Subject: Two-station winding machine for small motor stators

Hello,

We equip small motor works, and need a needle-type stator winding machine that one operator can run. It must wind two stators at once. We expect to sell 100 machines a year.

The first stator is 80 mm outside, 46 mm in the bore and 20 mm high. Its twelve slots open inward through 3 mm gaps, and an insulator stands 10 mm proud at each end. Each tooth gets 60 turns of 0.5 mm enamelled copper wire. We want at least 50 stators an hour from the machine. Other stators will follow, with other slot numbers, 1.0 mm wire at up to 25 N and now and then 1.2 mm wire, so one fitter should be able to change over in half an hour.

The machine must park the coil leads where the operator can reach them, cut the wire and keep hold of the new end. We shut the air off at night, and the machine must still be threaded in the morning.

The operator stands, and loads at 850 to 1100 mm above the floor. The machine may take 1250 mm in width, 1300 mm in depth and 2350 mm in height; only the operator's panel and cables may stand out further. It may weigh 750 kg. The wire spools stand on the floor behind it.

Our sites have 380 V three-phase with neutral, 50 Hz, and air at 6 bar that can sag to 5.

A cycle must need both hands to start. Nobody may be able to reach the moving parts during a cycle without stopping them, and nothing may drop when the power fails. Cut wire ends get everywhere in these shops, so keep them out of the electrics and the guideways.

Regards,
Production equipment purchasing

## Design

## What a turn of wire asks for

One turn is a stroke down a slot, a step of one tooth, a stroke up and a step back. The core and its insulators are 40 mm high, so I take a 48 mm stroke. A stator has 12 × 60 = 720 turns. Fifty an hour, two at a time, leaves 144 s a pair. With about 24 s for leads and loading, that is 720 turns in 120 s, or 360 turns a minute and 167 ms a turn.

If each stroke gets 60 ms, the acceleration is 4 × 0.048 / 0.06² = 53 m/s², with a peak speed of 1.6 m/s. Moving mass is therefore the first enemy. The second is the 3 mm slot mouth: a nozzle blade 2 mm wide has only 0.5 mm a side.

## What moves, and what stands still

| Choice | Taken | Alternative | Why it loses |
|---|---|---|---|
| Who makes the strokes | Both needles on one head, about 7.7 kg | Stators stroke, needles stand | The two index motors and gearboxes alone weigh 2 × 5.8 = 11.6 kg |
| Vertical drive | Toothed belt, 180 mm a turn | Ball screw, lead 20 | 1.6 m/s needs 4,800 rpm, against 533 |
| Tooth step | Servo and 5:1 gearbox | Cam indexer | Its cam fixes one slot number |
| Electrics | Under the bed | Cabinet beside the machine | The largest drive is 200 mm deep, and 1,111 + 200 exceeds 1,250 mm |
| Hook cylinder | Bore 32 | Bore 25, rod 10 | 412 mm² × 0.5 × 0.9 = 185 N, too little for 1.2 mm wire |

A column behind the stations carries the head. It travels 180 mm sideways, 100 mm fore and aft and 160 mm up and down. The sideways travel covers the stator and the cutter, 94 mm to its right. Ball screws of lead 10 drive the two slow axes.

Accelerating the head takes 7.7 × 53 = 410 N. Its weight and two wires add about 126 N. The belt drive is rated at 450 N, with 900 N peak. That makes up to 536 N in every turn, over the belt's working pull of 450 N, and rotor and pulleys load the motor on top. A wider belt with its pulleys, or a lighter head, must come before release.

The two tooth steps have only the 47 ms that are left of each turn. At 4 × 0.524 / 0.0235² = 3,800 rad/s², the index drive's peak of 30 N m can turn at most 0.0079 kg m², its own rotor included at 5² = 25 times its inertia. The real inertia must be worked out against this; after that the rate needs a test.

A spring-applied 8 N m brake acts on the 28.6 mm pulley radius: 279 N against a head weight of 76 N.

## A needle that fits the bore and stays in the slot

The arm passes over the fixture and a slim bar dives into the bore. Holder and arm are 7075, and the arm tapers from 20 to 12 mm to save mass at its tip. The bar is 42CrMo4, 12 × 16 mm. Each needle shifts 3 mm either way on its seat, so its pitch can be matched to the stations, 315 mm apart.

I estimate 0.18 mm of sideways give at 30 N, and 0.11 mm of play in pivot and nest. That leaves 0.21 mm of the 0.5 mm, still to be tested.

To lay leads round pins, the nozzle tilts down by about 90°. A flat cylinder equal to bore 32 does this through a rocker and link. At 5 bar less a tenth, its pull is 691 × 0.45 = 311 N. Levers of 102.5 to 144.5 mm and a 13 mm crank turn that into 2.9 N m, or about 2.7 N m with the levers aslant when tilted, the weaker end. I estimate that the dragged wire asks for about 2.3 N m at 30 N.

## Nest, leads and cut

Each fixture has a bored cup, a lead-in ring with a key pin, two sprung latches and 14 lead pins. The spindle turns the pins into the nozzle's reach. Four M5 screws hold the fixture, for quick exchange.

The cutter's hook draws the wire past a blade. Copper of 1.2 mm needs about 1.13 mm² × 220 N/mm² = 250 N; the cylinder gives 311 N at 5 bar. A spring on the hook's own heel presses a gripper on the wire with 110 N. Two faces at a friction of 0.17 hold 37 N without air, and the spring takes nothing from the cut.

## Stiff below, light above

The bed is a 918 mm square steel plate, 30 mm thick, on seven pads milled after welding. At 50 mm it would add 0.918² × 0.02 × 7,850 = 132 kg and use up most or all of the mass reserve. The cage is slotted aluminium profile with clear panes.

## Made in hundreds, not thousands

At 100 machines a year, castings and press tools don't pay back their patterns and dies. Shapes are plates, bars, folded sheet and sawn profile.

| Pieces | Material | Process, and what it asks |
|---|---|---|
| Base | S235 | Laser, saw, weld, paint; pads milled after welding |
| Bed | S235 | Flame-cut, stress relieved, milled both sides, plated |
| Saddle | S235 | Flame-cut, stress relieved, ground, blackened |
| Station stand, lift bar, cutter feet | S235 | Milled, plated |
| Column, crossplate, motor brackets | 6061 | Milled, anodised; holes from few sides |
| Holders, arms, rockers | 7075 | Milled, anodised |
| Needle bars, nozzle blocks, hooks, anvils | 42CrMo4 | Milled from heat-treated bar |
| Blades | O1 | Laser-cut, hardened, ground |
| Spindles and housings | C45 | Turned, bearing seats ground |
| Fixture cups, nest rings | 6061 | Turned, milled, anodised |
| Posts and rails | 6063 | Sawn extrusion, anodised |
| Panes, roof | Acrylic | Laser-cut; room to grow |
| Panels, cabinet doors, pendant | DC01 | Laser-cut, powder coated; doors and pendant bent |
| Ledge, shrouds, covers, aprons, curtain strips and plate | 304 | Laser-cut, bent; shrouds welded to the ledge |
| Cable hood | PA12 | Sintered from powder |

Bought parts are servos, gearboxes, rails, ball screws, belt, brake, bearings, cylinders, valves, carbide nozzles, tensioners and controls. The 3 kW vertical drive runs on 400 V class supply; the neutral lets the four small drives run on 230 V class supply.

## Building it from the floor up

1. Weld the base and mill its pads. Lower in the electrical plates and valves, then close it with the bed.
2. Build the stand, spindles, fixtures, latch release and cutters.
3. Lay the slides, add the column with its belt drive, then hang on the head.
4. Erect posts, rails and rear panes. Add gantry, tensioners, doors, panels, roof and pendant.
5. Wires and hoses go in along the way, while their places are still open. Match the needles to the fixtures before the first run.

## Keeping hands and wire ends out

Two start buttons on a two-hand relay start the cycle, which then runs on with hands free. A hip could press a bare button in place of a hand, so each has a steel shroud. Its roof leaves 31 mm over the cap: room for fingers only. Four interlocked side doors and a light curtain across the front stop the cycle.

Curtain bars of 332 mm would let a hand pass under and over them, so they are 932 mm long. Their lowest 20 mm see nothing, which leaves a slot of 12 mm over the ledge. A plate on the top rail covers the blind end above, where the leads leave. Behind each bar a steel strip closes the 36 mm gap to the post.

The curtain takes 20 ms, its relay about 20 ms, and the head 1.6 / 53 = 0.03 s to stop; I allow the valves as much. In these 70 ms a hand at 2 m/s covers 140 mm. The nearest place that can pinch, under the cutters' lift bar, lies 158 mm behind the beams. But the hook cylinders move 126 mm behind them, and the tension arms swing as near as 102 mm, so a hand can touch these before they stand still. The curtain must stand at least 40 mm further forward, with room made for it over the ledge and behind the shrouds. The stopping time must still be measured.

Folded aprons close the gaps round the bed on three sides, a hood covers the cable slot, and bellows and covers shield the sideways slide. The holes in the bed's front would let scraps fall through, so grommets grip the hoses and cables in them, and a plug shuts the spare one. Gaps of up to 4 mm stay beside the round hoses; the fitter must fill them with sealing putty.

## Check against the brief

| Target | Verdict |
|---|---|
| Two stators at once, one operator | Met by layout |
| 50 an hour | Not shown: belt overloaded at this rate, torque of the tooth step to be worked out; then to be tested |
| 1.0 mm wire at 25 N | To be tested; tensioners reach 30 N |
| 1.2 mm wire | Cut: met by calculation; winding needs another nozzle, and at the stress of the 1.0 mm wire 25 × 1.2² = 36 N, beyond the tensioners' 30 N; the buyer must name the tension; above 30 N, stronger tensioners are needed |
| Other slot numbers, change in 30 min | Any step can be set; about 20 min estimated, to be tested |
| Leads parked | To be tested |
| Wire held without air | 37 N by calculation; to be tested |
| Loading height | Met, 990 mm |
| 1250 × 1300 × 2350 mm | Met, about 1111 × 1145 × 2116 mm |
| 750 kg | Estimated at 610 to 660 kg; to be weighed |
| Spools behind | Met; wire enters through eyelets in the upper rear pane |
| 380 V with neutral | Met: 380 V and 380 / √3 = 219 V lie 5% under 400 and 230 V, within the usual 10% |
| Air down to 5 bar | Hook: met by calculation; tilt: to be tested |
| Two-hand start | Met, buttons 750 mm apart under shrouds |
| No reach to moving parts | **Missed** by estimate: a hand needs 140 mm, and the tension arms come within 102 mm of the beams; stopping time to be measured |
| Nothing drops | Head at rest: met, brake holds 3.7 times its weight; its fall in mid-stroke, until the brake bites, is to be worked out. Raised cutters rest on trapped air, to be tested; as this can leak away, their lift needs a rod lock, which isn't in the model yet |
| Wire ends kept out | **Missed in part** |
| 100 a year | Processes suit it |

The fore-and-aft and vertical guides have no covers, only the wipers on their carriages. Both pairs of guides need covers that fit their travel; those of the vertical pair must also last at six double strokes a second.

Closed-centre valves trap air, which keeps the latches open for loading. The cylinders therefore stay charged after the supply is dumped, and must be vented by hand before service. Once power and air are locked off, the valves' hand overrides do this, each pressed in turn with all hands clear of the stations, as cutters and latches can then move; a plate in front of the valves says so.

## Still open

The model that follows doesn't have the covers of these two pairs of guides yet; they must be in before the first delivery. Nor does its curtain stand further forward yet. That change, the wider belt or lighter head, the rod lock for the cutters' lift and the stopping time, still to be measured, hold up its release.

design.py (build123d, millimetres) builds the pieces and their assembly, and ends with product, the parts list, where each made piece names the folder of its shop programs. Its other words: bodies: what moves as one, the first standing still; joins: how the copies of a body hold; joints: a tree, each at 0 in the pose drawn; stops: copies that meet at the end of a range; loops: pins that close a linkage; couples: gears, screws, belts and cables; followers: pushed along until they touch; springs: their two ends; order: each copy with the way it comes from, and how far; show: about six seconds of the product at work; slings: cloth or cord fast to two bodies; yearly: how many are made in a year; spec: the ratings, loads, sizes and flows of such a product; drives: what moves each axis; tools: tool points with their payload; harnesses: wires and cables with their ends, holds and runs, cut to length. Part 1 of 8:

FILE: design.py
"""Two-station needle stator winder."""
import math
from collections import defaultdict
from contextlib import contextmanager
from functools import cache

from build123d import *


UP, DOWN, LEFT, RIGHT, FRONT, BACK = (0, 0, 1), (0, 0, -1), (-1, 0, 0), (1, 0, 0), (0, -1, 0), (0, 1, 0)
BOTH = (-1, 1)
CUT = Mode.SUBTRACT

# ---- Enclosure
HALF = 500  # half the width and half the depth
PROFILE = 40
SPAN = 2 * (HALF - 2 * PROFILE)  # between the posts
SLOT_LINE = HALF - PROFILE / 2  # middle of the rails
POST_SLOT = HALF - 1.5 * PROFILE  # inner slots of the posts
FLOOR_Z, ROOF_Z = 115, 1815  # ends of the posts
LOW_RAIL_Z, LEDGE_RAIL_Z, SILL_Z, MID_RAIL_Z, TOP_RAIL_Z = FLOOR_Z + 20, 715, 770, 1278, ROOF_Z - 20
SLOT_8 = [(4.1, 0), (4.1, 4.5), (10, 4.5), (10, 7.5), (5.25, 12.25)]  # slot I8: half width, depth
SLOT_5 = [(2.5, 0), (2.5, 1.8), (5.75, 1.8), (5.75, 2.9), (2.3, 6.35)]  # slot I5
SHEET, ROOF_T = 1.5, 4
LEDGE_Z, LEDGE_DEPTH, LEDGE_H = 745, 140, 40
OPENING_W, OPENING_H, OPENING_Z = 764, 450, 438
DOOR_GAP, DOOR_DEPTH, DOOR_PIN_X, DOOR_LIP = 3, 20, 365, 12
LATCH_X = 41
GANTRY_Y, GANTRY_X, GANTRY_Z, GANTRY_BAR, GANTRY_SINK = -100, 372, 1455, 786, 13
CROSS_ROD_Z, CROSS_ROD_L, STUB_DROP, STUB_Y, STUB_L = 1498, 660, 18, -22, 128
TENSIONER_X, GUIDE_COLLAR_X = (-158, 119), -103
CURTAIN_X, CURTAIN_Z, CURTAIN_L, CURTAIN_HOLD_Z, ANGLE_T = 384, 1669, 932, (900, 1500), 2.5  # it hangs down from CURTAIN_Z, its leads at the top
TOWER_X, TOWER_Y = 367, -434

# ---- Pendant
PENDANT_W, PENDANT_H, PENDANT_D = 290, 420, 75
PENDANT_PIVOT, PENDANT_Z, PENDANT_SWING = (505, -556), 1450, 63
PENDANT_PIVOT_U = -97  # from the middle of the box
BUTTON_PITCH, BUTTON_ROWS = 48, (-71, -117, -163)
BUTTON_HOLE, BUTTON_NOTCH = 22.3, (3.2, 24.1)  # 22 hole
SCREEN_V, BUTTON_PLATE_V, CONDUIT_U = 91, -119.5, 0

# ---- Welded base and bed
FLOOR_T, TUBE, TUBE_WALL, TUBE_R, PAD_T = 6, 60, 4, 6, 15
LEG = 425
BED_Z, BED_T, BED_W = 735, 30, 918
TUBE_TOP = BED_Z - BED_T - PAD_T
CROSS_TUBE_Y, FRONT_TUBE_Y, UPRIGHT_X, UPRIGHT_WALL, UPRIGHT_R = 60, -310, 350, 6, 9
UNDER_BED, UNDER_TUBES = BED_Z - BED_T, TUBE_TOP - TUBE

# ---- Cabinet and wiring; u runs across the backplate and v up it, from its middle
BACKPLATE_Z, BACKPLATE_W, BACKPLATE_H, BACKPLATE_T, DRIVE_PLATE_T = 350, 750, 450, 4, 5
DEVICE_V, TERMINAL_V, TIE_BAR_V, DUCT_V, DUCT_U = -90, 105, 210, (-200, 20), 320
DUCT_W, DUCT_H, DUCT_PITCH, DUCT_SLOT = 40, 60, 20, 11
DIN_L, DIN_H, TIE_BAR_H, TIE_BAR_T = 596, 7.5, 26, 3  # rail 35 x 7.5
DRIVES_Z, DRIVE_LOOM_Y, MOTOR_CABLE_Y, SERVO_BEND, HOSE_BEND = 320, 337, 382, 45, 25
MOUNT_H = 4  # a tie mount's saddle

X_RANGE, Y_RANGE, Z_RANGE = (-65, 115), (-60, 40), (-150, 10)
TILT_STROKE, LIFT_STROKE, HOOK_STROKE, RELEASE_STROKE = 18, 20, 10, 10

# ---- X and Y slides
HEAD_X = 27
X_AXIS_Y, X_RAIL_GAUGE, X_RAIL_L, X_SHOULDER, X_THREAD = 60, 220, 370, 240, 320
Y_RAIL_Y, Y_RAIL_L, Y_SHOULDER, Y_THREAD = 87.5, 280, 255, 175
BLOCK_X = 52  # X carriages and Y rails, from the middle of the head
Y_BLOCKS, Y_NUT = (40, 155), 195
SCREW_HEIGHT, LEAD, NUT_HOUSING_L, NUT_HOUSING_ROWS = 32, 10, 48, (22, 40)
X_RISER, Y_RISER = 25, 15
SADDLE_W, SADDLE_T, SADDLE_BACK = 200, 20, 356
SADDLE_Z = BED_Z + 30 + X_RISER
COVER_X, COVER_L, COVER_W, COVER_H = 340, 102, 346, 80
CHAIN_X, CHAIN_END, CHAIN_TOP_END, CHAIN_Y, CHAIN_R, CHAIN_W, CHAIN_H = -300, -70, -170, 280, 75, 53, 35
CONDUIT_D, CLIP_AXIS, CLIP_HOLE = 34, 19.5, 26  # the grey conduit from saddle to column, and its clips

# ---- Column and Z drive; heights from the top of the column's base
COLUMN_Y, COLUMN_BASE_T = 20, 15
COLUMN_Z = SADDLE_Z + SADDLE_T + 28 + Y_RISER + COLUMN_BASE_T
Z_RAIL_X, Z_RAIL_L, Z_RAIL_MID = 82, 400, 202
SIDE_T, SIDE_DEPTH, SIDE_H = 20, 170, 519
COLUMN_IN, COLUMN_OUT = Z_RAIL_X - SIDE_T / 2, Z_RAIL_X + SIDE_T / 2
FRONT_PLATE_T, MOTOR_PLATE_Y, MOTOR_PLATE_T = 14, 68, 12
BELT_PITCH, BELT_TEETH, BELT_W, BELT_Y, PULLEY_TEETH = 5, 200, 25, 29, 36  # HTD 5M
BELT_BACK, BELT_LAND, BELT_TOOTH = 1.17, 0.57, 1.94
PULLEY_R = PULLEY_TEETH * BELT_PITCH / (2 * math.pi)
BELT_SPAN = (BELT_TEETH - PULLEY_TEETH) * BELT_PITCH / 2
IDLER_Z = 32
DRIVE_Z = IDLER_Z + BELT_SPAN
TIE_ROD = (100, 116)
MOTOR_PLATE_Z, OVERRUN, SHIM_T = DRIVE_Z - 75, 2, 2

# ---- Crossplate and needles; needle sizes from the holder's lower rear edge
CROSS_Z, CROSS_T, CROSS_H, EAR_H = 1080, 12, 158, 208
CROSS_Y = COLUMN_Y - 28 - CROSS_T
Z_BLOCKS = (61.5, 129)
FLAG_X = 117
SEAT_T, HOLDER_T, HOLDER_DROP, HOLDER_H = 10, 14, 27, 182
NEEDLE_Y, FLANK = -180, -4  # the levers lie along the flank of holder, arm and bar
ARM_W, BAR_W, BAR_DEPTH = 20, 12, 16  # the arm tapers from its root to the width of the bar
NOZZLE_PIVOT_Z, NOZZLE_DROP, NOZZLE_L, NOZZLE_REACH, CRANK = 37, 7, 21, 30.5, 13
LEVER_W, LEVER_PLAY, NOZZLE_X = 10, 0.2, -8  # nozzle block and rocker; the wire runs in the plane NOZZLE_X
WIRE_D = 1.2  # the thickest wire that it winds
NEEDLE_SHIFT = 3  # each needle can be set so far to either side, to match the stations' pitch
ROCKER_Z, YOKE_PIN_Z = 170, 124
ROCKER_Y, TILT_X, TILT_Z, TILT_W, TILT_DEPTH = -48.5, 42.5, 162, 28, 64
TILT_Y = SEAT_T + CROSS_T + TILT_DEPTH / 2

# ---- Stations; heights from the bed
STATION_PITCH, STATION_Y = 315, -215
STATIONS = {"left": -STATION_PITCH / 2, "right": STATION_PITCH / 2}
STAND_IN, STAND_OUT, STAND_HALF, STAND_BASE_T, WALL_T, DECK_Z, DECK_T = 298, 318, 65, 12, 16, 80, 15
ROD_Y, ROD_Z, STANDOFF_L, PUSHER_X = 56, 107, 30, 90
BEARING_Z, HOUSING_TOP, SEAL_D, SEAL_W = (25, 77), 103, 40, 7
SPINDLE_TOP, FIXTURE_Z = 117, 151
GEARBOX_Z, GEARBOX_L, INDEX_RATIO = -79, 97, 5
CUP_D, CUP_H, RING_D, RING_T = 100, 96, 126, 8
CORE_D, CORE_BORE, CORE_H, SLOTS = 80, 46, 20, 12
LATCH_PIVOT, LATCH_SPRING_Z = (60, 54), 19
LIFT_Y, LIFT_BAR_Z, LIFT_BAR_T = -86, 86, 14
CUTTER_X, CUTTER_Y, CUTTER_Z = 94, -85, 153

# ---- Metric screws: pitch, clearance hole, cap head, counterbore, key
# Screws, studs and nuts on the slides, head, fixtures and cutters, and all set and shoulder screws, go in with thread lock
PITCH = {3: 0.5, 4: 0.7, 5: 0.8, 6: 1, 8: 1.25, 10: 1.5, 12: 1.75, 16: 2}
CLEAR = {3: 3.4, 4: 4.5, 5: 5.5, 6: 6.6, 8: 9, 10: 11, 12: 13.5}
CAP_HEAD = {3: 5.5, 4: 7, 5: 8.5, 6: 10, 8: 13, 10: 16, 12: 18}
COUNTERBORE = {3: 6.5, 4: 8, 5: 9.5, 6: 11, 8: 14, 10: 18, 12: 20}
KEY = {3: 2.5, 4: 3, 5: 4, 6: 5, 8: 6, 10: 8, 12: 10}
BUTTON_HEAD = {3: (5.7, 1.65), 4: (7.6, 2.2), 5: (9.5, 2.75), 6: (10.5, 3.3)}
NUT = {5: (8, 4.7), 6: (10, 5.2), 10: (16, 8.4), 16: (24, 14.8)}
G18, G18_PITCH, G14, G14_PITCH = 9.73, 0.907, 13.16, 1.337
SHAFT_GROOVE, GROOVE_W, BORE_GROOVE = {10: 9.6, 15: 14.3}, 1.1, (33.7, 1.3)  # for circlips DIN 471, and DIN 472 32
FIT, SEAT = 0.02, 0.01  # a pin's hole is so much under or over its size; a bearing's seat so much tight

STEEL, SHEET_STEEL, STAINLESS = "mild steel S235", "steel DC01", "stainless steel 304"
SHAFT_STEEL, ALLOY_STEEL, TOOL_STEEL = "steel C45", "alloy steel 42CrMo4", "tool steel O1"
ALU, EXTRUDED = "aluminium 6061-T6", "aluminium 6063-T6"
GREY, SILVER, DARK, CREAM = "#c9cbcc paint", "aluminium", "#55585a anodised aluminium", "#efe9c8 plastic"


# ======== Features that the pieces share; each acts on the part being built

def frame(origin, z=UP, x=None):
    return Plane(origin=tuple(origin), z_dir=tuple(z), x_dir=x).location


def against(way):
    return tuple(-c for c in way)


def shifted(points, way, by):
    return [tuple(c + by * w for c, w in zip(p, way)) for p in points]


def spot(at, point):
    return tuple((at * Pos(*point)).position)


def spots(at, points):
    return [spot(at, p) for p in points]


def heading(at, way):
    return tuple(round(b - a, 9) for a, b in zip(spot(at, (0, 0, 0)), spot(at, way)))


def ring(circle, count, start=45, z=0):
    return polar(circle / 2, [start + k * 360 / count for k in range(count)], z)


def polar(r, angles, z=0):
    return [(r * math.cos(math.radians(a)), r * math.sin(math.radians(a)), z) for a in angles]


def square(dx, dy, z=0):
    return [(i * dx / 2, j * dy / 2, z) for i in BOTH for j in BOTH]


def level(points, z):
    return [(p[0], p[1], z) for p in points]


def rectangle(u0, u1, v0, v1, r=0):
    return [(u0, v0, r), (u1, v0, r), (u1, v1, r), (u0, v1, r)]


def centred(w, h, r=0, u=0, v=0):
    return rectangle(u - w / 2, u + w / 2, v - h / 2, v + h / 2, r)


def block(x0, x1, y0, y1, z0, z1, mode=Mode.ADD):
    with Locations(((x0 + x1) / 2, (y0 + y1) / 2, (z0 + z1) / 2)):
        Box(abs(x1 - x0), abs(y1 - y0), abs(z1 - z0), mode=mode)


def outline(plane, corners):
    """A sketch through corners (u, v) or (u, v, radius)."""
    with BuildSketch(plane) as sketch:
        Polygon(*[c[:2] for c in corners], align=None)
        for u, v, r in (c for c in corners if len(c) > 2 and c[2]):
            fillet(sketch.vertices().sort_by_distance((u, v, 0))[0], r)
    return sketch.sketch


def prism(axis, corners, start, end, mode=Mode.ADD):
    """An outline drawn along x (corners in y, z), y (x, z) or z (x, y)."""
    plane, way = {"x": (Plane.YZ.offset(start), RIGHT), "y": (Plane.XZ.offset(-start), BACK), "z": (Plane.XY.offset(start), UP)}[axis]
    extrude(outline(plane, corners), amount=end - start, dir=way, mode=mode)


def turned(corners, mode=Mode.ADD):
    revolve(outline(Plane.XZ, corners), Axis.Z, mode=mode)


def boss(points, way, d, length, mode=Mode.ADD):
    with Locations(*[frame(p, way) for p in points]):
        Cylinder(d / 2, length, align=(Align.CENTER, Align.CENTER, Align.MIN), mode=mode)


def bore(points, way, d, depth):
    boss(points, way, d, depth, CUT)


def disc(d, z0, z1, mode=Mode.ADD):
    boss([(0, 0, z0)], UP, d, z1 - z0, mode)


def hexagon(flats, z0, z1, mode=Mode.ADD):
    prism("z", ring(flats / math.cos(math.pi / 6), 6, 0), z0, z1, mode)


def tapped(points, way, m, depth):
    """Blind threads, with the core drill two pitches deeper."""
    bore(points, way, m, depth)
    bore(points, way, m - PITCH[m], depth + 2 * PITCH[m])


def cleared(points, way, m, depth, sink=0):
    bore(points, way, CLEAR[m], depth)
    if sink:
        bore(points, way, COUNTERBORE[m], sink)


def folded(axis, line, t, start, end):
    """Sheet with square bends of inner radius t; it lies to the left of the line."""
    ways = [(Vector(*b) - Vector(*a)).normalized() for a, b in zip(line, line[1:])]
    near, far = [], []
    for point, before, after in zip(line, [ways[0], *ways], [*ways, ways[-1]]):
        turn = round(before.cross(after).Z)
        across = Vector(0, 0, t).cross(before + after if turn else before)
        near.append((*point, {1: 2 * t, -1: t, 0: 0}[turn]))
        far.append((point[0] + across.X, point[1] + across.Y, {1: t, -1: 2 * t, 0: 0}[turn]))
    prism(axis, near + far[::-1], start, end)


def tray(w, h, depth, t=SHEET, end_depth=None):
    """A pan with its face on z = 0 and four flanges toward -z; those along x cover the ends of the others, with a gap of 0.3."""
    end_depth, a, b = end_depth or depth, w / 2, h / 2
    folded("y", [(a, -depth), (a, 0), (-a, 0), (-a, -depth)], t, 2 * t - b, b - 2 * t)
    folded("x", [(b, -end_depth), (b, 0), (-b, 0), (-b, -end_depth)], t, 2 * t - a, a - 2 * t)
    for s in BOTH:
        block(s * a, s * (a - t), t + 0.3 - b, b - t - 0.3, -depth, -2 * t - 0.5)
        block(0.5 - a, a - 0.5, s * b, s * (b - t), -end_depth, -2 * t - 0.5)


def button_holes(points, z0, z1):
    """22 holes, each with its notch toward +y."""
    width, across = BUTTON_NOTCH
    bore(level(points, z0), UP, BUTTON_HOLE, z1 - z0)
    for x, y, _ in points:
        block(x - width / 2, x + width / 2, y, y + across - BUTTON_HOLE / 2, z0, z1, CUT)


def t_slot(shape, x, y, angle, z0, z1):
    """A profile's groove along z, its mouth at x, y, facing the angle."""
    c, s = math.cos(math.radians(angle)), math.sin(math.radians(angle))
    both = shape + [(-w, d) for w, d in shape[::-1]]
    prism("z", [(x - d * c - w * s, y - d * s + w * c) for w, d in both], z0, z1, CUT)


def pin(d, length):
    with BuildPart() as part:
        disc(d, 0, length)
        chamfer(part.edges().filter_by(GeomType.CIRCLE), d / 10)
    return part.part


def stud(m, length):
    """The corners of a threaded end under z = 0, with its lead and relief."""
    root = m / 2 - 0.72 * PITCH[m]
    return [(0, -length), (root, -length), (m / 2, m / 2 - root - length), (m / 2, -2 * PITCH[m]), (root, -2 * PITCH[m]), (root, 0)]


def sleeve(outside, inside, length):
    with BuildPart() as part:
        disc(outside, 0, length)
        if inside:
            disc(inside, 0, length, CUT)
    return part.part


# ======== The list of pieces, and the record of where, on what and when each copy is fitted

PIECES, PLACES, BODIES = {}, defaultdict(list), defaultdict(list, frame=[])
JOINS, JOINTS, STOPS, LOOPS, COUPLES, FOLLOWERS, SPRINGS, SLINGS, DRIVES = [], [], [], [], [], [], [], [], []
STEPS = [[]]
HERE = Location()


def listed(name, entry):
    PIECES[name] = entry
    return cache


def made(name, material, finish, **more):
    return listed(name, {"folder": name.lower().replace(" ", "_"), "material": material, "finish": finish, **more})


def bought(name, unit, finish, grams, material="steel", **more):
    return listed(name, {"bought": unit, "material": material, "finish": finish, "grams": grams, **more})


def standard(name, size, finish="steel"):
    return listed(name, {"bought": size, "finish": finish})


def threads(points, way, d, depth, male=False, pitch=None):
    return [{"male": male, "d": d, "pitch": pitch or PITCH[d], "from": a, "to": b} for a, b in zip(points, shifted(points, way, depth))]


def copy(piece, place, body="frame"):
    PLACES[piece].append(place)
    BODIES[body].append(name := f"{piece}-{len(PLACES[piece])}")
    return name


def step(names, way=UP, travel=60, **how):
    STEPS[-1].append({"put": list(names), **({} if "path" in how or "in_place" in how else {"from": way, "travel": travel}), **how})
    return names


def put(piece, place, body="frame", way=UP, travel=60, **how):
    return step([copy(piece, place, body)], way, travel, **how)[0]


def put_all(piece, places, body="frame", way=UP, travel=60, **how):
    return step([copy(piece, place, body) for place in places], way, travel, **how)


def put_unit(parts, place, way=UP, travel=60, **how):
    """The parts of one bought unit, {piece: body}, in one step."""
    return step([copy(piece, place, body) for piece, body in parts.items()], way, travel, **how)


@contextmanager
def group(name, way=UP, travel=60, **how):
    """What is fitted inside is built aside, and then goes in as one."""
    STEPS.append([])
    yield
    steps = STEPS.pop()
    STEPS[-1].append({"group": name, "steps": steps})
    step(["@" + name], way, travel, **how)


def join(how, first, *others):
    JOINS.extend([first, other, how] for other in others)


def joint(name, kind, on, moves, at, axis, span=None, **more):
    JOINTS.append({"name": name, "type": kind, "on": on, "moves": moves, "at": at, "axis": axis, **({"range": span} if span else {}), **more})


def drive(name, by, rated, peak, speed, **more):
    DRIVES.append({"joint": name, "by": by, "rated": rated, "peak": peak, "speed": speed, **more})


def screws(m, length, at, points, way, body="frame", sink=0, kind="Cap", then=()):
    """Screws that go along way into the face at points, both in the frame at; then: further moves on their way out."""
    name = f"{kind} screw M{m}x{length}"
    norm = {"Cap": "ISO4762", "Button": "ISO7380", "Countersunk": "ISO10642", "Set": "ISO4026"}[kind]
    standard(name, f"{norm} M{m}x{length}", "stainless steel" if kind == "Button" else "blackened steel")
    how = {"path": [heading(at, move) for move in (*shifted([(0, 0, 0)], way, -length - 2), *then)]} if then else {}
    return put_all(name, [at * frame(p, against(way)) for p in shifted(points, way, sink)], body, heading(at, against(way)), length + 2, **how)


def washered_screws(at, points, way, body, then=(), length=20):
    put_all("Washer M5", [at * frame(p, against(way)) for p in points], body, heading(at, against(way)), 10)
    screws(5, length, at, shifted(points, way, -1), way, body, then=then)


def nuts(m, at, points, way, body="frame"):
    standard(f"Nut M{m}", f"ISO4032 M{m}", "zinc steel")
    return put_all(f"Nut M{m}", [at * frame(p, way) for p in points], body, heading(at, way), 2 * m)


def dowels(piece, into, at, points, out, sunk, body="frame"):
    """Pins that are pressed so far into a copy's face at points."""
    join("press", into, *put_all(piece, [at * frame(p, out) for p in shifted(points, out, -sunk)], body, heading(at, out), 20))


def hammer_nuts(at, points, out, along):
    """M6 nuts, dropped into a slot 8 at points on its face and turned a quarter."""
    for p in points:
        put("Hammer nut", at * frame(p, out, along), "frame", heading(at, out), 15, turn={"at": spot(at, p), "axis": heading(at, out), "angle": 90})


# ======== Fasteners and fittings

@cache
def make_cap_screw(m, length):
    with BuildPart() as part:
        r, lead = CAP_HEAD[m] / 2, 0.6 * PITCH[m]
        turned([(0, -length), (m / 2 - lead, -length), (m / 2, lead - length), (m / 2, 0), (r, 0), (r, 0.9 * m), (r - 0.1 * m, m), (0, m)])
        hexagon(KEY[m], 0.45 * m, m, CUT)
    return part.part


@cache
def make_button_screw(m, length):
    d, h = BUTTON_HEAD[m]
    with BuildPart() as part:
        with BuildSketch(Plane.XZ):
            with BuildLine():
                Polyline((0.4 * m, h), (0, h), (0, -length), (m / 2, -length), (m / 2, 0), (d / 2, 0), (d / 2, 0.15 * h))
                RadiusArc((d / 2, 0.15 * h), (0.4 * m, h), -0.6 * d)
            make_face()
        revolve(axis=Axis.Z)
        hexagon(0.62 * m, 0.4 * h, h, CUT)
    return part.part


@cache
def make_countersunk_screw(m, length):
    with BuildPart() as part:
        turned([(0, -length), (m / 2, -length), (m / 2, -0.62 * m), (1.12 * m, 0), (0, 0)])
        hexagon(0.65 * m, -0.45 * m, 0, CUT)
    return part.part


@cache
def make_set_screw(m, length):
    with BuildPart() as part:
        turned([(0, -length), (0.33 * m, -length), (m / 2, 0.17 * m - length), (m / 2, 0), (0, 0)])
        hexagon(m / 2, -m / 2, 0, CUT)
    return part.part


@cache
def make_nut(m):
    with BuildPart() as part:
        hexagon(NUT[m][0], 0, NUT[m][1])
        disc(m, 0, NUT[m][1], CUT)
    return part.part


@standard("Dowel", "ISO2338 6x16")
def make_dowel():
    return pin(6, 16)


@standard("Small dowel", "ISO2338 4x12")
def make_small_dowel():
    return pin(4, 12)


@standard("Washer M5", "ISO7089 M5", "stainless steel")
def make_washer_m5():
    return sleeve(10, 5.3, 1)


WASHER_M8_T = 1.6


@standard("Washer M8", "ISO7089 M8", "stainless steel")
def make_washer_m8():
    return sleeve(16, 8.4, WASHER_M8_T)


def circlip(groove, t, back, lug, side):
    """Sprung into its groove on a shaft (side 1) or in a bore (-1); it thins from its back toward the lugs."""
    r = groove / 2
    with BuildPart() as part:
        with BuildSketch():
            for radius, y in sorted([(r, 0), (r + 0.8 * side * back, 0.2 * side * back)], reverse=True):
                with Locations((0, y)):
                    Circle(radius, mode=Mode.ADD if radius == max(r, r + 0.8 * side * back) else CUT)
            lugs = polar(r + side * 0.55 * lug, [270 + s * math.degrees(0.9 * lug / r) for s in BOTH])
            with Locations(*lugs):
                Circle(0.45 * lug)
                Circle(0.22 * lug, mode=CUT)
            Rectangle(0.9 * lug, groove, align=(Align.CENTER, Align.MAX), mode=CUT)
        extrude(amount=t)
    return part.part


@bought("Screw circlip", "retaining ring DIN 471 for a 10 shaft", "blackened steel", 0.4, "spring steel")
def make_screw_circlip():
    return circlip(SHAFT_GROOVE[10], 1, 1.8, 3.3, 1)


@bought("Axle circlip", "retaining ring DIN 471 for a 15 shaft", "blackened steel", 0.7, "spring steel")
def make_axle_circlip():
    return circlip(SHAFT_GROOVE[15], 1, 2.2, 3.6, 1)


@bought("Bore circlip", "retaining ring DIN 472 for a 32 bore", "blackened steel", 2.3, "spring steel")
def make_bore_circlip():
    return circlip(BORE_GROOVE[0], 1.2, 3.2, 5.4, -1)


@bought("Hammer nut", "quarter-turn slot nut M6 for slot I8, head 19 x 7.8", "zinc steel", 4.6, threads=threads([(0, 0, -2.3)], DOWN, 6, 7.2))
def make_hammer_nut():
    with BuildPart() as part:
        turned([(3, -9.5), (7, -9.5), (9.5, -7), (9.5, -4.5), (3.85, -4.5), (3.85, -2.3), (3, -2.3)])
        block(-3.9, 3.9, -10, 10, -10, 0, Mode.INTERSECT)
    return part.part


def shoulder_screw(head, head_h, d, length, m, thread):
    """Its shoulder seats on z = 0."""
    with BuildPart() as part:
        turned([(0, -thread), (m / 2, -thread), (m / 2, 0), (d / 2, 0), (d / 2, length), (head / 2, length), (head / 2, length + head_h), (0, length + head_h)])
        hexagon(0.6 * m, length + 0.3 * head_h, length + head_h, CUT)
    return part.part


def throttle(thread, d, high, tube):
    """A flow-control elbow on a port at z = 0; the hose leaves along +x."""
    with BuildPart() as part:
        disc(thread, -0.4 * d, 0)
        hexagon(d - 1, 0, 3)
        disc(d, 3, high)
        disc(0.35 * d, high, 1.7 * high)
        boss([(0, 0, 1.15 * high), (0, 0, 1.6 * high)], UP, 0.7 * d, 0.2 * high)  # lock nut and knob
        boss([(0, 0, 0.6 * high)], RIGHT, tube + 4, 1.5 * d)
        bore([(1.5 * d, 0, 0.6 * high)], LEFT, tube, 0.9 * d)
        bore([(0, 0, 0.6 * high)], RIGHT, 2, d)
        disc(2.5, -0.4 * d, 0.6 * high + 1.5, CUT)
    return part.part


@bought("Throttle elbow", "one-way flow control elbow G1/8, 6 mm tube", "white plastic", 18, "PBT and brass", threads=threads([(0, 0, 0)], DOWN, G18, 5.6, True, G18_PITCH))
def make_throttle_elbow():
    return throttle(G18, 14, 18, 6)


@bought("Small throttle elbow", "one-way flow control elbow M5, 4 mm tube", "white plastic", 7, "PBT and brass", threads=threads([(0, 0, 0)], DOWN, 5, 4, True))
def make_small_throttle_elbow():
    return throttle(5, 10, 14, 4)


TWIN_MOUTHS, STRAIGHT_MOUTH = [(s * 6.25, 0, 34) for s in BOTH], (0, 0, 14)
TEE_D, TEE_ARM, TEE_WEB, TEE_HOLES = 9.5, 17, 7, [(s * 8.5, -8.5, 0) for s in BOTH]
TEE_MOUTHS = [frame(*shifted([(0, 0, TEE_D / 2)], way, TEE_ARM), way, UP) for way in (LEFT, RIGHT, FRONT)]


@bought("Twin fitting", "push-in branch Y G1/8, two 6 mm tubes", "black plastic", 15, "PBT and brass", threads=threads([(0, 0, 0)], DOWN, G18, 5.5, True, G18_PITCH))
def make_twin_fitting():  # on a port at z = 0; both hoses leave along +z
    with BuildPart() as part:
        disc(G18, -5.5, 0)
        hexagon(13, 0, 5)
        disc(12, 5, 14)
        prism("z", centred(24, 11, 5), 12, 20)
        boss(TWIN_MOUTHS, DOWN, 11.5, 16)
        bore(TWIN_MOUTHS, DOWN, 6, 14)
        bore(TWIN_MOUTHS, DOWN, 3, 18)
        bore([(-8, 0, 16)], RIGHT, 4, 16)
        disc(3.5, -5.5, 16, CUT)
    return part.part


@bought("Straight fitting", "push-in pneumatic fitting G1/8, 4 mm tube, straight, 10 bar", "nickel", 9, "brass", threads=threads([(0, 0, 0)], DOWN, G18, 5.5, True, G18_PITCH))
def make_straight_fitting():
    with BuildPart() as part:
        disc(G18, -5.5, 0)
        hexagon(13, 0, 5)
        boss([STRAIGHT_MOUTH], DOWN, 9.5, 9)
        bore([STRAIGHT_MOUTH], DOWN, 4, 13)
        disc(3, -5.5, 1, CUT)
    return part.part


@bought("Hose tee", "push-in union tee, three 4 mm tubes, two fixing holes, 10 bar", "black plastic", 7, "PBT and brass")
def make_hose_tee():  # lies on z = 0, its stem toward -y
    with BuildPart() as part:
        prism("z", [(-12.5, -12.5, 4), (12.5, -12.5, 4), (12.5, 0), (-12.5, 0)], 0, TEE_WEB)
        ports = [([mouth.position], heading(mouth, DOWN)) for mouth in TEE_MOUTHS]
        boss(*ports[0], TEE_D - 0.5, 2 * TEE_ARM)
        boss(*ports[2], TEE_D - 1, TEE_ARM)
        bore(*ports[0], 3, 2 * TEE_ARM)
        bore(*ports[2], 2.8, TEE_ARM)
        for port in ports:
            bore(*port, 4, 13)
        cleared(TEE_HOLES, UP, 3, TEE_WEB)
    return part.part


@bought("Supply fitting", "push-in pneumatic fitting G1/4, 8 mm tube, straight, 10 bar", "nickel", 18, "brass", threads=threads([(0, 0, 0)], DOWN, G14, 7, True, G14_PITCH))
def make_supply_fitting():
    with BuildPart() as part:
        turned([(3, -7), (G14 / 2, -7), (G14 / 2, 0), (7, 0), (7, 15), (5, 15), (5, 16.5), (6.5, 16.5), (6.5, 18), (4, 18), (4, 1), (3, 1)])
        hexagon(17, 0, 7)
        disc(8, 1, 7, CUT)
        disc(6, 0, 1, CUT)
    return part.part


@bought("Air inlet plug", "quick coupling plug DN 7.2, G1/4", "brass", 20, "brass", threads=threads([(0, 0, 0)], DOWN, G14, 7, True, G14_PITCH))
def make_air_inlet_plug():
    with BuildPart() as part:
        turned([(0, -7), (G14 / 2, -7), (G14 / 2, 5), (6, 5), (6, 14), (4.8, 15), (4.8, 17), (6, 18), (6, 20), (5, 21), (5, 26), (0, 26)])
        hexagon(17, 0, 5)
        disc(7.2, -7, 26, CUT)
    return part.part


@bought("Tie mount", "self-adhesive cable tie mount 20 x 20, four-way", "white plastic", 1.2, "PA6")
def make_tie_mount():
    with BuildPart() as part:
        prism("z", centred(20, 20, 1.5), 0, 1.4)
        prism("z", centred(10, 10, 1), 1.4, MOUNT_H)
        block(-5, 5, -2.6, 2.6, 1.4, 3, CUT)
        block(-2.6, 2.6, -5, 5, 1.4, 3, CUT)
    return part.part


def lined_clip(d, axis, hole, m, band, foot):
    """It stands on z = 0 and holds what runs along y."""
    half = band / 2
    with BuildPart() as part:
        boss([(0, -half, axis)], BACK, 2 * axis, band)
        prism("z", [(0, -half), (hole + half, -half, band / 3), (hole + half, half, band / 3), (0, half)], 0, foot)
        bore([(0, -half, axis)], BACK, d, band)
        cleared([(hole, 0, 0)], UP, m, foot)
    return part.part


@bought("Conduit clip", f"rubber-lined steel clip for conduit {CONDUIT_D}, band 15 wide, M6", "zinc steel", 23)
def make_conduit_clip():
    return lined_clip(CONDUIT_D, CLIP_AXIS, CLIP_HOLE, 6, 15, 2)


LOOM_D, LOOM_CLIP_AXIS, LOOM_CLIP_HOLE, LOOM_CLIP_FOOT = 9.5, 7, 12, 1.2


@bought("Loom clip", f"rubber-lined steel clip for a bundle of {LOOM_D}, band 12 wide, M4", "zinc steel", 5)
def make_loom_clip():
    return lined_clip(LOOM_D, LOOM_CLIP_AXIS, LOOM_CLIP_HOLE, 4, 12, LOOM_CLIP_FOOT)


@bought("Grommet", "rubber grommet for a 16 mm hole, 16 x 12, 1.5 mm panel", "black rubber", 1.4, "rubber", flexible=True)
def make_grommet():  # the sheet lies under z = 0
    with BuildPart() as part:
        turned([(6, 2, 1), (10.5, 2, 1), (10.5, 0), (8, 0), (8, -SHEET), (9.3, -SHEET), (7.5, -SHEET - 3), (6, -SHEET - 3, 1)])
    return part.part


HOSE_HOLE_D, HOSE_GRIP_D, POST_HOLE_D, POST_GRIP_D = 18, 11.5, 22, 14


def bed_grommet(outside, inside):
    """Its top lies flush with the bed on z = 0, and its flange under it."""
    r, hole = outside / 2 + 0.1, inside / 2
    with BuildPart() as part:
        turned([(hole, 0, 1.5), (r, 0, 0.5), (r, -BED_T), (r + 2, -BED_T), (r + 2, -BED_T - 2), (hole, -BED_T - 2, 1.5)])
    return part.part


@bought("Hose grommet", f"slit rubber grommet for a hole of {HOSE_HOLE_D}, {BED_T} long, bore {HOSE_GRIP_D}", "black rubber", 7, "rubber")
def make_hose_grommet():
    return bed_grommet(HOSE_HOLE_D, HOSE_GRIP_D)


@bought("Post grommet", f"slit rubber grommet for a hole of {POST_HOLE_D}, {BED_T} long, bore {POST_GRIP_D}", "black rubber", 9, "rubber")
def make_post_grommet():
    return bed_grommet(POST_HOLE_D, POST_GRIP_D)


@bought("Bed plug", f"push-in plug for a hole of {HOSE_HOLE_D}", "black plastic", 1.6, "LDPE")
def make_bed_plug():
    with BuildPart() as part:
        disc(HOSE_HOLE_D + 0.08, -10, 0)
        disc(HOSE_HOLE_D - 3, -10, -2, CUT)
        disc(HOSE_HOLE_D + 4, 0, 1.5)
    return part.part


@bought("Earth stud", "weld stud M5 x 12, ISO 13918 PT, steel 4.8, copper plated", "copper plated steel", 1.6, STEEL, threads=threads([(0, 0, 2)], UP, 5, 10, True))
def make_earth_stud():
    with BuildPart() as part:
        turned([(0, -0.02), (3.25, -0.02), (3.25, 1), (2.5, 1), (2.5, 12), (0, 12)])
    return part.part


REED_W, REED_H, REED_L = 4, 3.5, 24


@bought("Reed switch", f"reed switch for a cylinder's {REED_W} mm groove, with clamp screw and upright lead, two-wire, 24 V", "black plastic", 2, "PBT")
def make_reed_switch():  # lies along x under z = 0; its lead leaves at the origin
    with BuildPart() as part:
        block(3 - REED_L, 3, -REED_W / 2, REED_W / 2, -REED_H, 0)
        bore([(6 - REED_L, 0, 0)], DOWN, 2.5, 1)
    return part.part


def fit_reed_switch(name, cylinder, at, body):
    join("clamp", fitted(f"{name} switch", "Reed switch", at, body, heading(at, UP), 6), cylinder)


def fit_conduit_clip(at, body):
    put("Conduit clip", at, body, heading(at, UP), 20)
    screws(6, 12, at, [(CLIP_HOLE, 0, 2)], DOWN, body, kind="Button")
    nuts(6, at, [(CLIP_HOLE, 0, -3)], DOWN, body)


EARTH_STUDS = {}


def fit_earth_stud(name, on, at, body="frame"):
    """Its nut stands off the flange by a ring terminal, whose wire leaves along x."""
    stud = put("Earth stud", at, body, heading(at, UP), 15)
    join("weld", stud, on)
    nuts(5, at, [(0, 0, 2)], UP, body)
    EARTH_STUDS[name] = (stud, "ring M5", at * frame((0, 0, 1), RIGHT, UP))


# ======== Catalogue drive parts

# rail: width, height, screw, counterbore and its depth; carriage: top, width, length, steel length, holes along and across, thread depth
GUIDE = {15: (15, 15, 4, 7.5, 5.3, 28, 34, 61.4, 39.4, 26, 26, 5), 20: (20, 17.5, 5, 9.5, 8.5, 30, 44, 77.5, 50.5, 36, 32, 6)}
RAIL_PITCH, RAIL_CAP_T = 60, 1.1
# bore, outside, width, the inner ring's shoulder
BALL_BEARINGS = {6000: (10, 26, 8, 15.1), 6002: (15, 32, 9, 20.4), 6004: (20, 42, 12, 27)}
# servo flange: bolt circle, screw, spigot and its height, flange thickness, shaft and its length, body length, encoder
SERVO = {60: (70, 5, 50, 3, 7.5, 14, 30, 100, 56), 80: (90, 6, 70, 3, 8, 19, 35, 112, 76), 130: (145, 8, 110, 6, 12, 24, 65, 208, 90)}


def inner_ring(size):
    inside, _, width, shoulder = BALL_BEARINGS[size]
    return sleeve(shoulder, inside, width)


def outer_ring(size):
    """With its balls and seals."""
    _, outside, width, shoulder = BALL_BEARINGS[size]
    return sleeve(outside, shoulder + 0.6, width)


def shaft_groove(d, z):
    turned(rectangle(SHAFT_GROOVE[d] / 2, d, z, z + GROOVE_W), CUT)


def rail_holes(length, z=0):
    count = int((length - 14) // RAIL_PITCH) + 1
    return [((k - (count - 1) / 2) * RAIL_PITCH, 0, z) for k in range(count)]


def carriage_holes(size):
    return square(GUIDE[size][9], GUIDE[size][10], GUIDE[size][5])


def rail_section(size, play=0.0):
    w, h = GUIDE[size][0] / 2 + play, GUIDE[size][1]
    half = [(w, 0), (w, 0.45 * h), (w - 0.13 * size, 0.58 * h), (w - 0.13 * size, 0.68 * h), (w, 0.8 * h), (w, h + play)]
    return half + [(-y, z) for y, z in half[::-1]]


def guide_rail(size, length):
    _, h, m, head, sink = GUIDE[size][:5]
    with BuildPart() as part:
        prism("x", rail_section(size), -length / 2, length / 2)
        bore(rail_holes(length, h), DOWN, CLEAR[m], h)
        bore(rail_holes(length, h), DOWN, head, sink)
    return part.part


def grease_nipple(point, way):
    for d, start, length in ((5, -1, 3), (3, 2, 2), (4.5, 4, 2.5)):
        boss(shifted([point], way, start), way, d, length)


def outward(way, s):
    """A carriage's nipple looks away from the other carriage on its rail."""
    return way if s > 0 else against(way)


def carriage(size):
    top, w, length, steel, _, _, deep = GUIDE[size][5:]
    with BuildPart() as part:
        block(-steel / 2, steel / 2, -w / 2, w / 2, 4.5, top)
        block(-length / 2, length / 2, 0.5 - w / 2, w / 2 - 0.5, 4.5, top - 1)  # end caps and wipers
        prism("x", rail_section(size, 0.05), -length / 2, length / 2, CUT)
        bore(carriage_holes(size), DOWN, GUIDE[size][2], deep)
        grease_nipple((length / 2, 0, top - 4.5), RIGHT)
    return part.part


def servo_sockets(size):
    """The mouths of the power and the encoder socket; the large motor's power socket is an elbow that looks to the rear."""
    length, encoder = SERVO[size][7:]
    if size > 100:
        return frame((0, size / 2 + 20, -70), DOWN, RIGHT), frame((0, encoder / 2 + 12, 14 - length), BACK, RIGHT)
    return [frame((0, size / 2 + 10, z), BACK, UP) for z in (-0.45 * length, 0.45 * encoder - length)]


def servo_case(size):
    circle, m, spigot, high, flange, shaft, _, length, encoder = SERVO[size]
    with BuildPart() as part:
        prism("z", centred(size, size, 0.08 * size), 0.3 * encoder - length, 0)
        prism("z", centred(encoder, encoder, 0.1 * size), -length, 0.3 * encoder - length)
        bore(ring(circle, 4, z=-flange), DOWN, 2.4 * CLEAR[m], length)
        cleared(ring(circle, 4), DOWN, m, flange)
        disc(spigot - FIT, 0, high)
        for socket, d in zip(servo_sockets(size), (23 if size > 100 else 12, 12)):
            boss([socket.position], heading(socket, DOWN), d, 14)
        if size > 100:
            prism("x", [(size / 2, -58), (size / 2 + 33, -58), (size / 2 + 33, -32, 12), (size / 2, -32)], -13, 13)
        disc(shaft + 0.2, -0.8 * length, high, CUT)
    return part.part


def servo_shaft(size, key=0):
    shaft, length, case = SERVO[size][5:8]
    with BuildPart() as part:
        disc(shaft, -0.75 * case, length)
        if key:
            block(0, shaft / 2 + 3, -key / 2, key / 2, length - 45, length - 3)
    return part.part


X_GUIDE, Y_GUIDE, Z_GUIDE = (f"profile rail and carriage {size}, standard, {length} long" for size, length in ((20, X_RAIL_L), (15, Y_RAIL_L), (15, Z_RAIL_L)))
X_SCREW, Y_SCREW = (f"ball screw and nut 16 x {LEAD}, thread {length} long, 10.8 kN" for length in (X_THREAD, Y_THREAD))
SLIDE_SERVO, SUPPORT = "AC servo motor 60 flange, 230 V 0.4 kW, 1.27 N m, 3000 rpm, plain shaft, absolute encoder", "fixed screw support FK12, flange 54, pilot 36"
NUT_NIPPLE = (28, 15.5, -5)
SCREW_END = threads([(0, 0, -28)], DOWN, 12, 12, True, 1)


@bought("X rail", X_GUIDE, "ground steel", 820)
def make_x_rail():
    return guide_rail(20, X_RAIL_L)


@bought("X carriage", X_GUIDE, "ground steel", 300, threads=threads(carriage_holes(20), DOWN, 5, 6))
def make_x_carriage():
    return carriage(20)


@bought("Y rail", Y_GUIDE, "ground steel", 420)
def make_y_rail():
    return guide_rail(15, Y_RAIL_L)


@bought("Y carriage", Y_GUIDE, "ground steel", 180, threads=threads(carriage_holes(15), DOWN, 4, 5))
def make_y_carriage():
    return carriage(15)


@bought("Z rail", Z_GUIDE, "ground steel", 580)
def make_z_rail():
    return guide_rail(15, Z_RAIL_L)


@bought("Z carriage", Z_GUIDE, "ground steel", 180, threads=threads(carriage_holes(15), DOWN, 4, 5))
def make_z_carriage():
    return carriage(15)


@bought("Rail cap", "press-in cap for the screw hole of a profile rail 15", "#1f6a48 plastic", 0.05, "POM")
def make_rail_cap():
    return sleeve(GUIDE[15][3] + 0.06, 0, RAIL_CAP_T)


def ball_screw(length):
    """Its shoulder lies on z = 0, the thread above, the driven end below."""
    seat = 5 + SEAT / 2
    with BuildPart() as part:
        turned([(0, -55), (5, -55), (5, -40), (6, -40), (6, 0), (8, 0), (8, length), (seat, length), (seat, length + 10.5), (4.5, length + 11), (0, length + 11)])
        shaft_groove(10, length + BALL_BEARINGS[6000][2])
    return part.part


def ball_nut():
    """Ball nut 16; its flange seats on z = 0."""
    with BuildPart() as part:
        turned([(8.05, -10), (24, -10), (24, 0), (14 - FIT / 2, 0), (14 - FIT / 2, 47), (8.05, 47)])
        block(-24, 24, -20, 20, -10, 47, Mode.INTERSECT)
        cleared(polar(19, (0, 45, 135, 180, 225, 315)), DOWN, 5, 10)
        boss(polar(23, [22.5], -5), *polar(1, [22.5]), 6, 7)  # an angled nipple, which looks up
        boss(shifted([NUT_NIPPLE], FRONT, 8), BACK, 8, 8)
        grease_nipple(NUT_NIPPLE, BACK)
    return part.part


@bought("X ball screw", X_SCREW, "bright steel", 520, threads=SCREW_END)
def make_x_ball_screw():
    return ball_screw(X_THREAD)


@bought("X ball nut", X_SCREW, "bright steel", 200)
def make_x_ball_nut():
    return ball_nut()


@bought("Y ball screw", Y_SCREW, "bright steel", 310, threads=SCREW_END)
def make_y_ball_screw():
    return ball_screw(Y_THREAD)


@bought("Y ball nut", Y_SCREW, "bright steel", 200)
def make_y_ball_nut():
    return ball_nut()


@bought("Screw support", SUPPORT, "blackened steel", 130)
def make_screw_support():
    with BuildPart() as part:
        turned([(9.95, -29), (27, -29), (27, -19), (18 - FIT / 2, -19), (18 - FIT / 2, -2), (9.95, -2)])
        block(-22, 22, -22, 22, -29, 0, Mode.INTERSECT)
        cleared(ring(44, 4, z=-29), UP, 4, 10)
    return part.part


@bought("Screw support rings", SUPPORT, "steel", 25)
def make_screw_support_rings():
    with BuildPart() as part:
        turned(rectangle(6, 9.9, -31, 0))
    return part.part


@bought("Screw lock nut", "precision lock nut M12 x 1, 22 x 8, radial screws", "blackened steel", 15, threads=threads([(0, 0, 0)], UP, 12, 8, pitch=1))
def make_screw_lock_nut():
    return sleeve(22, 12, 8)


def coupling(d, length, hub, low_bore, high_bore):
    with BuildPart() as part:
        waves = [(d / 2 - 1 - 3 * (k % 2 == 0), hub + k * (length - 2 * hub) / 8) for k in range(9)]
        turned([(low_bore / 2, 0), (d / 2, 0), (d / 2, hub), *waves, (d / 2, length - hub), (d / 2, length), (high_bore / 2, length),
                (high_bore / 2, length - hub), (d / 2 - 5, length - hub), (d / 2 - 5, hub), (low_bore / 2, hub)])
    return part.part


@bought("Screw coupling", "bellows coupling 4.5 N m, 32 x 40, clamp hubs, bores 14 and 10", SILVER, 58, "aluminium")
def make_screw_coupling():
    return coupling(32, 40, 13, 14, 10)


@bought("Slide servo", SLIDE_SERVO, "black paint", 1131, "aluminium and steel")
def make_slide_servo():
    return servo_case(60)


@bought("Slide servo shaft", SLIDE_SERVO, "steel", 169)
def make_slide_servo_shaft():
    return servo_shaft(60)


@standard("End bearing inner", "BEARING 6000")
def make_end_bearing_inner():
    return inner_ring(6000)


@standard("End bearing outer", "BEARING 6000")
def make_end_bearing_outer():
    return outer_ring(6000)


# ======== X and Y slides
# A screw drive's frame: the origin on the screw's shoulder, z along the thread, y up.

X_DRIVE = frame((X_SHOULDER, X_AXIS_Y, BED_Z + SCREW_HEIGHT), LEFT, FRONT)
Y_DRIVE = frame((HEAD_X, Y_SHOULDER, SADDLE_Z + SADDLE_T + SCREW_HEIGHT), FRONT, RIGHT)
X_NUT_AT, Y_NUT_AT = X_DRIVE * Pos(0, 0, X_SHOULDER - HEAD_X - sum(NUT_HOUSING_ROWS) / 2), Y_DRIVE * Pos(0, 0, Y_SHOULDER - Y_NUT)
SADDLE = Pos(HEAD_X, X_AXIS_Y, SADDLE_Z)
X_RAILS = [Pos(HEAD_X + sum(X_RANGE) / 2, X_AXIS_Y + s * X_RAIL_GAUGE / 2, BED_Z) for s in BOTH]
X_CARRIAGES = [frame((HEAD_X + i * BLOCK_X, X_AXIS_Y + s * X_RAIL_GAUGE / 2, BED_Z), UP, outward(RIGHT, i)) for s in BOTH for i in BOTH]
Y_RAILS = [frame((HEAD_X + s * BLOCK_X, Y_RAIL_Y, SADDLE_Z + SADDLE_T), UP, BACK) for s in BOTH]
Y_CARRIAGES = [frame((HEAD_X + s * BLOCK_X, y, SADDLE_Z + SADDLE_T), UP, outward(BACK, i)) for s in BOTH for i, y in zip(BOTH, Y_BLOCKS)]
X_DATUM, Y_DATUM = (spots(rails[0], [(s * reach, GUIDE[size][0] / 2 + 3, 0) for s in BOTH]) for rails, size, reach in ((X_RAILS, 20, 120), (Y_RAILS, 15, 90)))  # the master rails lie against two dowels
SUPPORT_WALL, MOTOR_WALL, SUPPORT_SEAT, MOTOR_SEAT, MOTOR_SEAT_Z, COUPLING_WAY = (-19, -4), (-99, -89), 36, 50, -95, 44
BRACKET_HOLES = [(s * 24, -SCREW_HEIGHT, z) for s in BOTH for z in (-42, -72)]
END_BLOCK_HOLES = [(s * 20, -SCREW_HEIGHT, 7.5) for s in BOTH]
NUT_HOUSING_HOLES = [(s * 21, 23, z) for s in BOTH for z in NUT_HOUSING_ROWS]
GREASE_HOLE, GREASE_HOLE_D = (*spot(SADDLE.inverse() * X_NUT_AT, NUT_NIPPLE)[:2], SADDLE_T), 15  # open with the column at the rear
SADDLE_RELIEF = (SADDLE_W / 2 - 12, 39, 10)  # passes over the motor bracket when the buffers give: start, half width, height
COVERS = [frame((s * COVER_X, X_AXIS_Y, BED_Z), UP, (s, 0, 0)) for s in BOTH]
COVER_HOLES = [(x, s * (COVER_W / 2 + 10), 0) for x in (12, COVER_L - 12) for s in BOTH]
BELLOWS_HOLES = [(0, s * 140, 62) for s in BOTH]
BELLOWS_L = [COVER_X - SADDLE_W / 2 - s * HEAD_X for s in BOTH]
CHAIN = Pos(CHAIN_END, CHAIN_Y, BED_Z)
CHAIN_HOLES, CHAIN_SEAT, CHAIN_LINK, LINKS_IN_BEND = [(-15, s * 10, 0) for s in BOTH], 2, 43, 5

CARRIER = Pos(HEAD_X - SADDLE_W / 2, CHAIN_Y, SADDLE_Z + SADDLE_T)
CARRIER_HOLES = [(x, 52, 0) for x in (15, 40)]
CHAIN_END_T = 5.5
CARRIER_TOP = BED_Z + 2 * CHAIN_R - CHAIN_END_T - 0.5 - SADDLE_Z - SADDLE_T
MOVING_END = CARRIER * Pos(CHAIN_TOP_END - CARRIER.position.X, 0, CARRIER_TOP)
HOOD_X, HOOD_WALL, HOOD_HOLES = (-32, 112), 2.5, [(50, s * 36, 0) for s in BOTH]
SADDLE_CLIP = CARRIER * frame((-22, 0, CARRIER_TOP), UP, FRONT)
X_BUFFERS, Y_BUFFERS = ([rail * Pos(s * (length / 2 + 10.5), 0, 0) for rail in rails for s in BOTH] for rails, length in ((X_RAILS, X_RAIL_L), (Y_RAILS, Y_RAIL_L)))


def gathered(places, points, into=HERE):
    """The holes of several copies, in the frame of the piece that takes them."""
    return [spot(into.inverse() * at, p) for at in places for p in points]


@bought("Stop buffer", "urethane stop buffer 20 x 20 on a steel core, stud M6 x 10", "black rubber", 14, "polyurethane", threads=threads([(0, 0, 0)], DOWN, 6, 10, True))
def make_stop_buffer():
    with BuildPart() as part:
        turned([(0, -10), (3, -10), (3, 0), (10, 0), (10, 20, 2), (0, 20)])
    return part.part


@made("Motor bracket", ALU, SILVER)
def make_motor_bracket():
    with BuildPart() as part:
        block(-31, 31, -SCREW_HEIGHT, 31, MOTOR_WALL[0], SUPPORT_WALL[1])
        block(-31, 31, -24, 31, MOTOR_WALL[1], SUPPORT_WALL[0], CUT)
        disc(SUPPORT_SEAT, *SUPPORT_WALL, CUT)  # FK 12 mount
        bore(ring(44, 4, z=SUPPORT_WALL[0]), UP, 4, 15)
        disc(MOTOR_SEAT, MOTOR_WALL[0], MOTOR_SEAT_Z, CUT)  # servo 60 input
        disc(COUPLING_WAY, *MOTOR_WALL, CUT)
        tapped(ring(70, 4, z=MOTOR_WALL[0]), UP, 5, 10)
        cleared(BRACKET_HOLES, BACK, 5, 8)
    return part.part


@made("End block", ALU, SILVER)
def make_end_block():
    with BuildPart() as part:
        block(-27, 27, -SCREW_HEIGHT, 18, 0, 15)
        disc(26, 0, 15, CUT)  # housing seat 6000, floating
        cleared(shifted(END_BLOCK_HOLES, BACK, 50), FRONT, 5, 50, 10)
    return part.part


@made("Nut housing", ALU, SILVER)
def make_nut_housing():
    with BuildPart() as part:
        block(-28, 28, -22, 23, 0, NUT_HOUSING_L)
        disc(28, 0, NUT_HOUSING_L, CUT)  # nut housing 16
        tapped(ring(38, 4), UP, 5, 12)
        tapped(NUT_HOUSING_HOLES, FRONT, 6, 14)
    return part.part


@made("X riser", STEEL, "blackened steel")
def make_x_riser():
    with BuildPart() as part:
        block(-90, 90, -22, 22, 0, X_RISER)
        cleared([(x + s * BLOCK_X, y, 0) for s in BOTH for x, y, _ in carriage_holes(20)], UP, 5, X_RISER)
    return part.part


@made("Saddle", STEEL, "blackened steel")
def make_saddle():
    with BuildPart() as part:
        block(-SADDLE_W / 2, SADDLE_W / 2, -COVER_W / 2, SADDLE_BACK - X_AXIS_Y, 0, SADDLE_T)
        cleared(level(gathered(X_CARRIAGES, carriage_holes(20), SADDLE), SADDLE_T), DOWN, 5, SADDLE_T, 5.5)
        cleared(level(gathered([X_NUT_AT], NUT_HOUSING_HOLES, SADDLE), SADDLE_T), DOWN, 6, SADDLE_T, 6.5)
        tapped(gathered(Y_RAILS, rail_holes(Y_RAIL_L), SADDLE), DOWN, 4, 12)
        tapped(gathered(Y_BUFFERS, [(0, 0, 0)], SADDLE), DOWN, 6, 12)
        bore(gathered([HERE], Y_DATUM, SADDLE), DOWN, 6 - FIT, 13)
        bore([GREASE_HOLE], DOWN, GREASE_HOLE_D, SADDLE_T)
        start, half, high = SADDLE_RELIEF
        prism("z", rectangle(start, SADDLE_W, -half, half, 6.5), 0, high, CUT)
        tapped(gathered([Y_DRIVE], BRACKET_HOLES + shifted(END_BLOCK_HOLES, UP, Y_THREAD), SADDLE) + gathered([CARRIER], CARRIER_HOLES, SADDLE), DOWN, 5, 14)
        for s in BOTH:
            tapped([(s * SADDLE_W / 2, y, z + BED_Z - SADDLE_Z) for _, y, z in BELLOWS_HOLES], (-s, 0, 0), 4, 10)
    return part.part


@bought("Grease plug", f"push-in plug for a hole of {GREASE_HOLE_D}, with pull tab", "red plastic", 0.6, "LDPE")
def make_grease_plug():
    with BuildPart() as part:
        disc(GREASE_HOLE_D + 0.08, -7, 0)
        disc(GREASE_HOLE_D - 2, -6, 0, CUT)
        block(-3, 3, -0.5, 0.5, -6, 3)
    return part.part


@made("Y riser", ALU, SILVER)
def make_y_riser():
    half = (Y_BLOCKS[1] - Y_BLOCKS[0]) / 2
    with BuildPart() as part:
        block(-17, 17, -half - 30, half + 30, 0, Y_RISER)
        cleared([(x, y + s * half, 0) for s in BOTH for x, y, _ in carriage_holes(15)], UP, 4, Y_RISER)
    return part.part


@made("End cover", STAINLESS, "stainless steel")
def make_end_cover():
    w = COVER_W / 2
    with BuildPart() as part:
        folded("x", [(w + 16, SHEET), (w, SHEET), (w, COVER_H), (-w, COVER_H), (-w, SHEET), (-w - 16, SHEET)], SHEET, 2 * SHEET, COVER_L)
        folded("y", [(10, COVER_H), (0, COVER_H), (0, COVER_H - 26)], SHEET, 5 - w, w - 5)
        block(0, SHEET, -36, 36, 0, COVER_H - 12, CUT)  # room for the motor
        cleared(BELLOWS_HOLES, RIGHT, 4, SHEET)
        cleared(COVER_HOLES, UP, 4, SHEET)
    return part.part
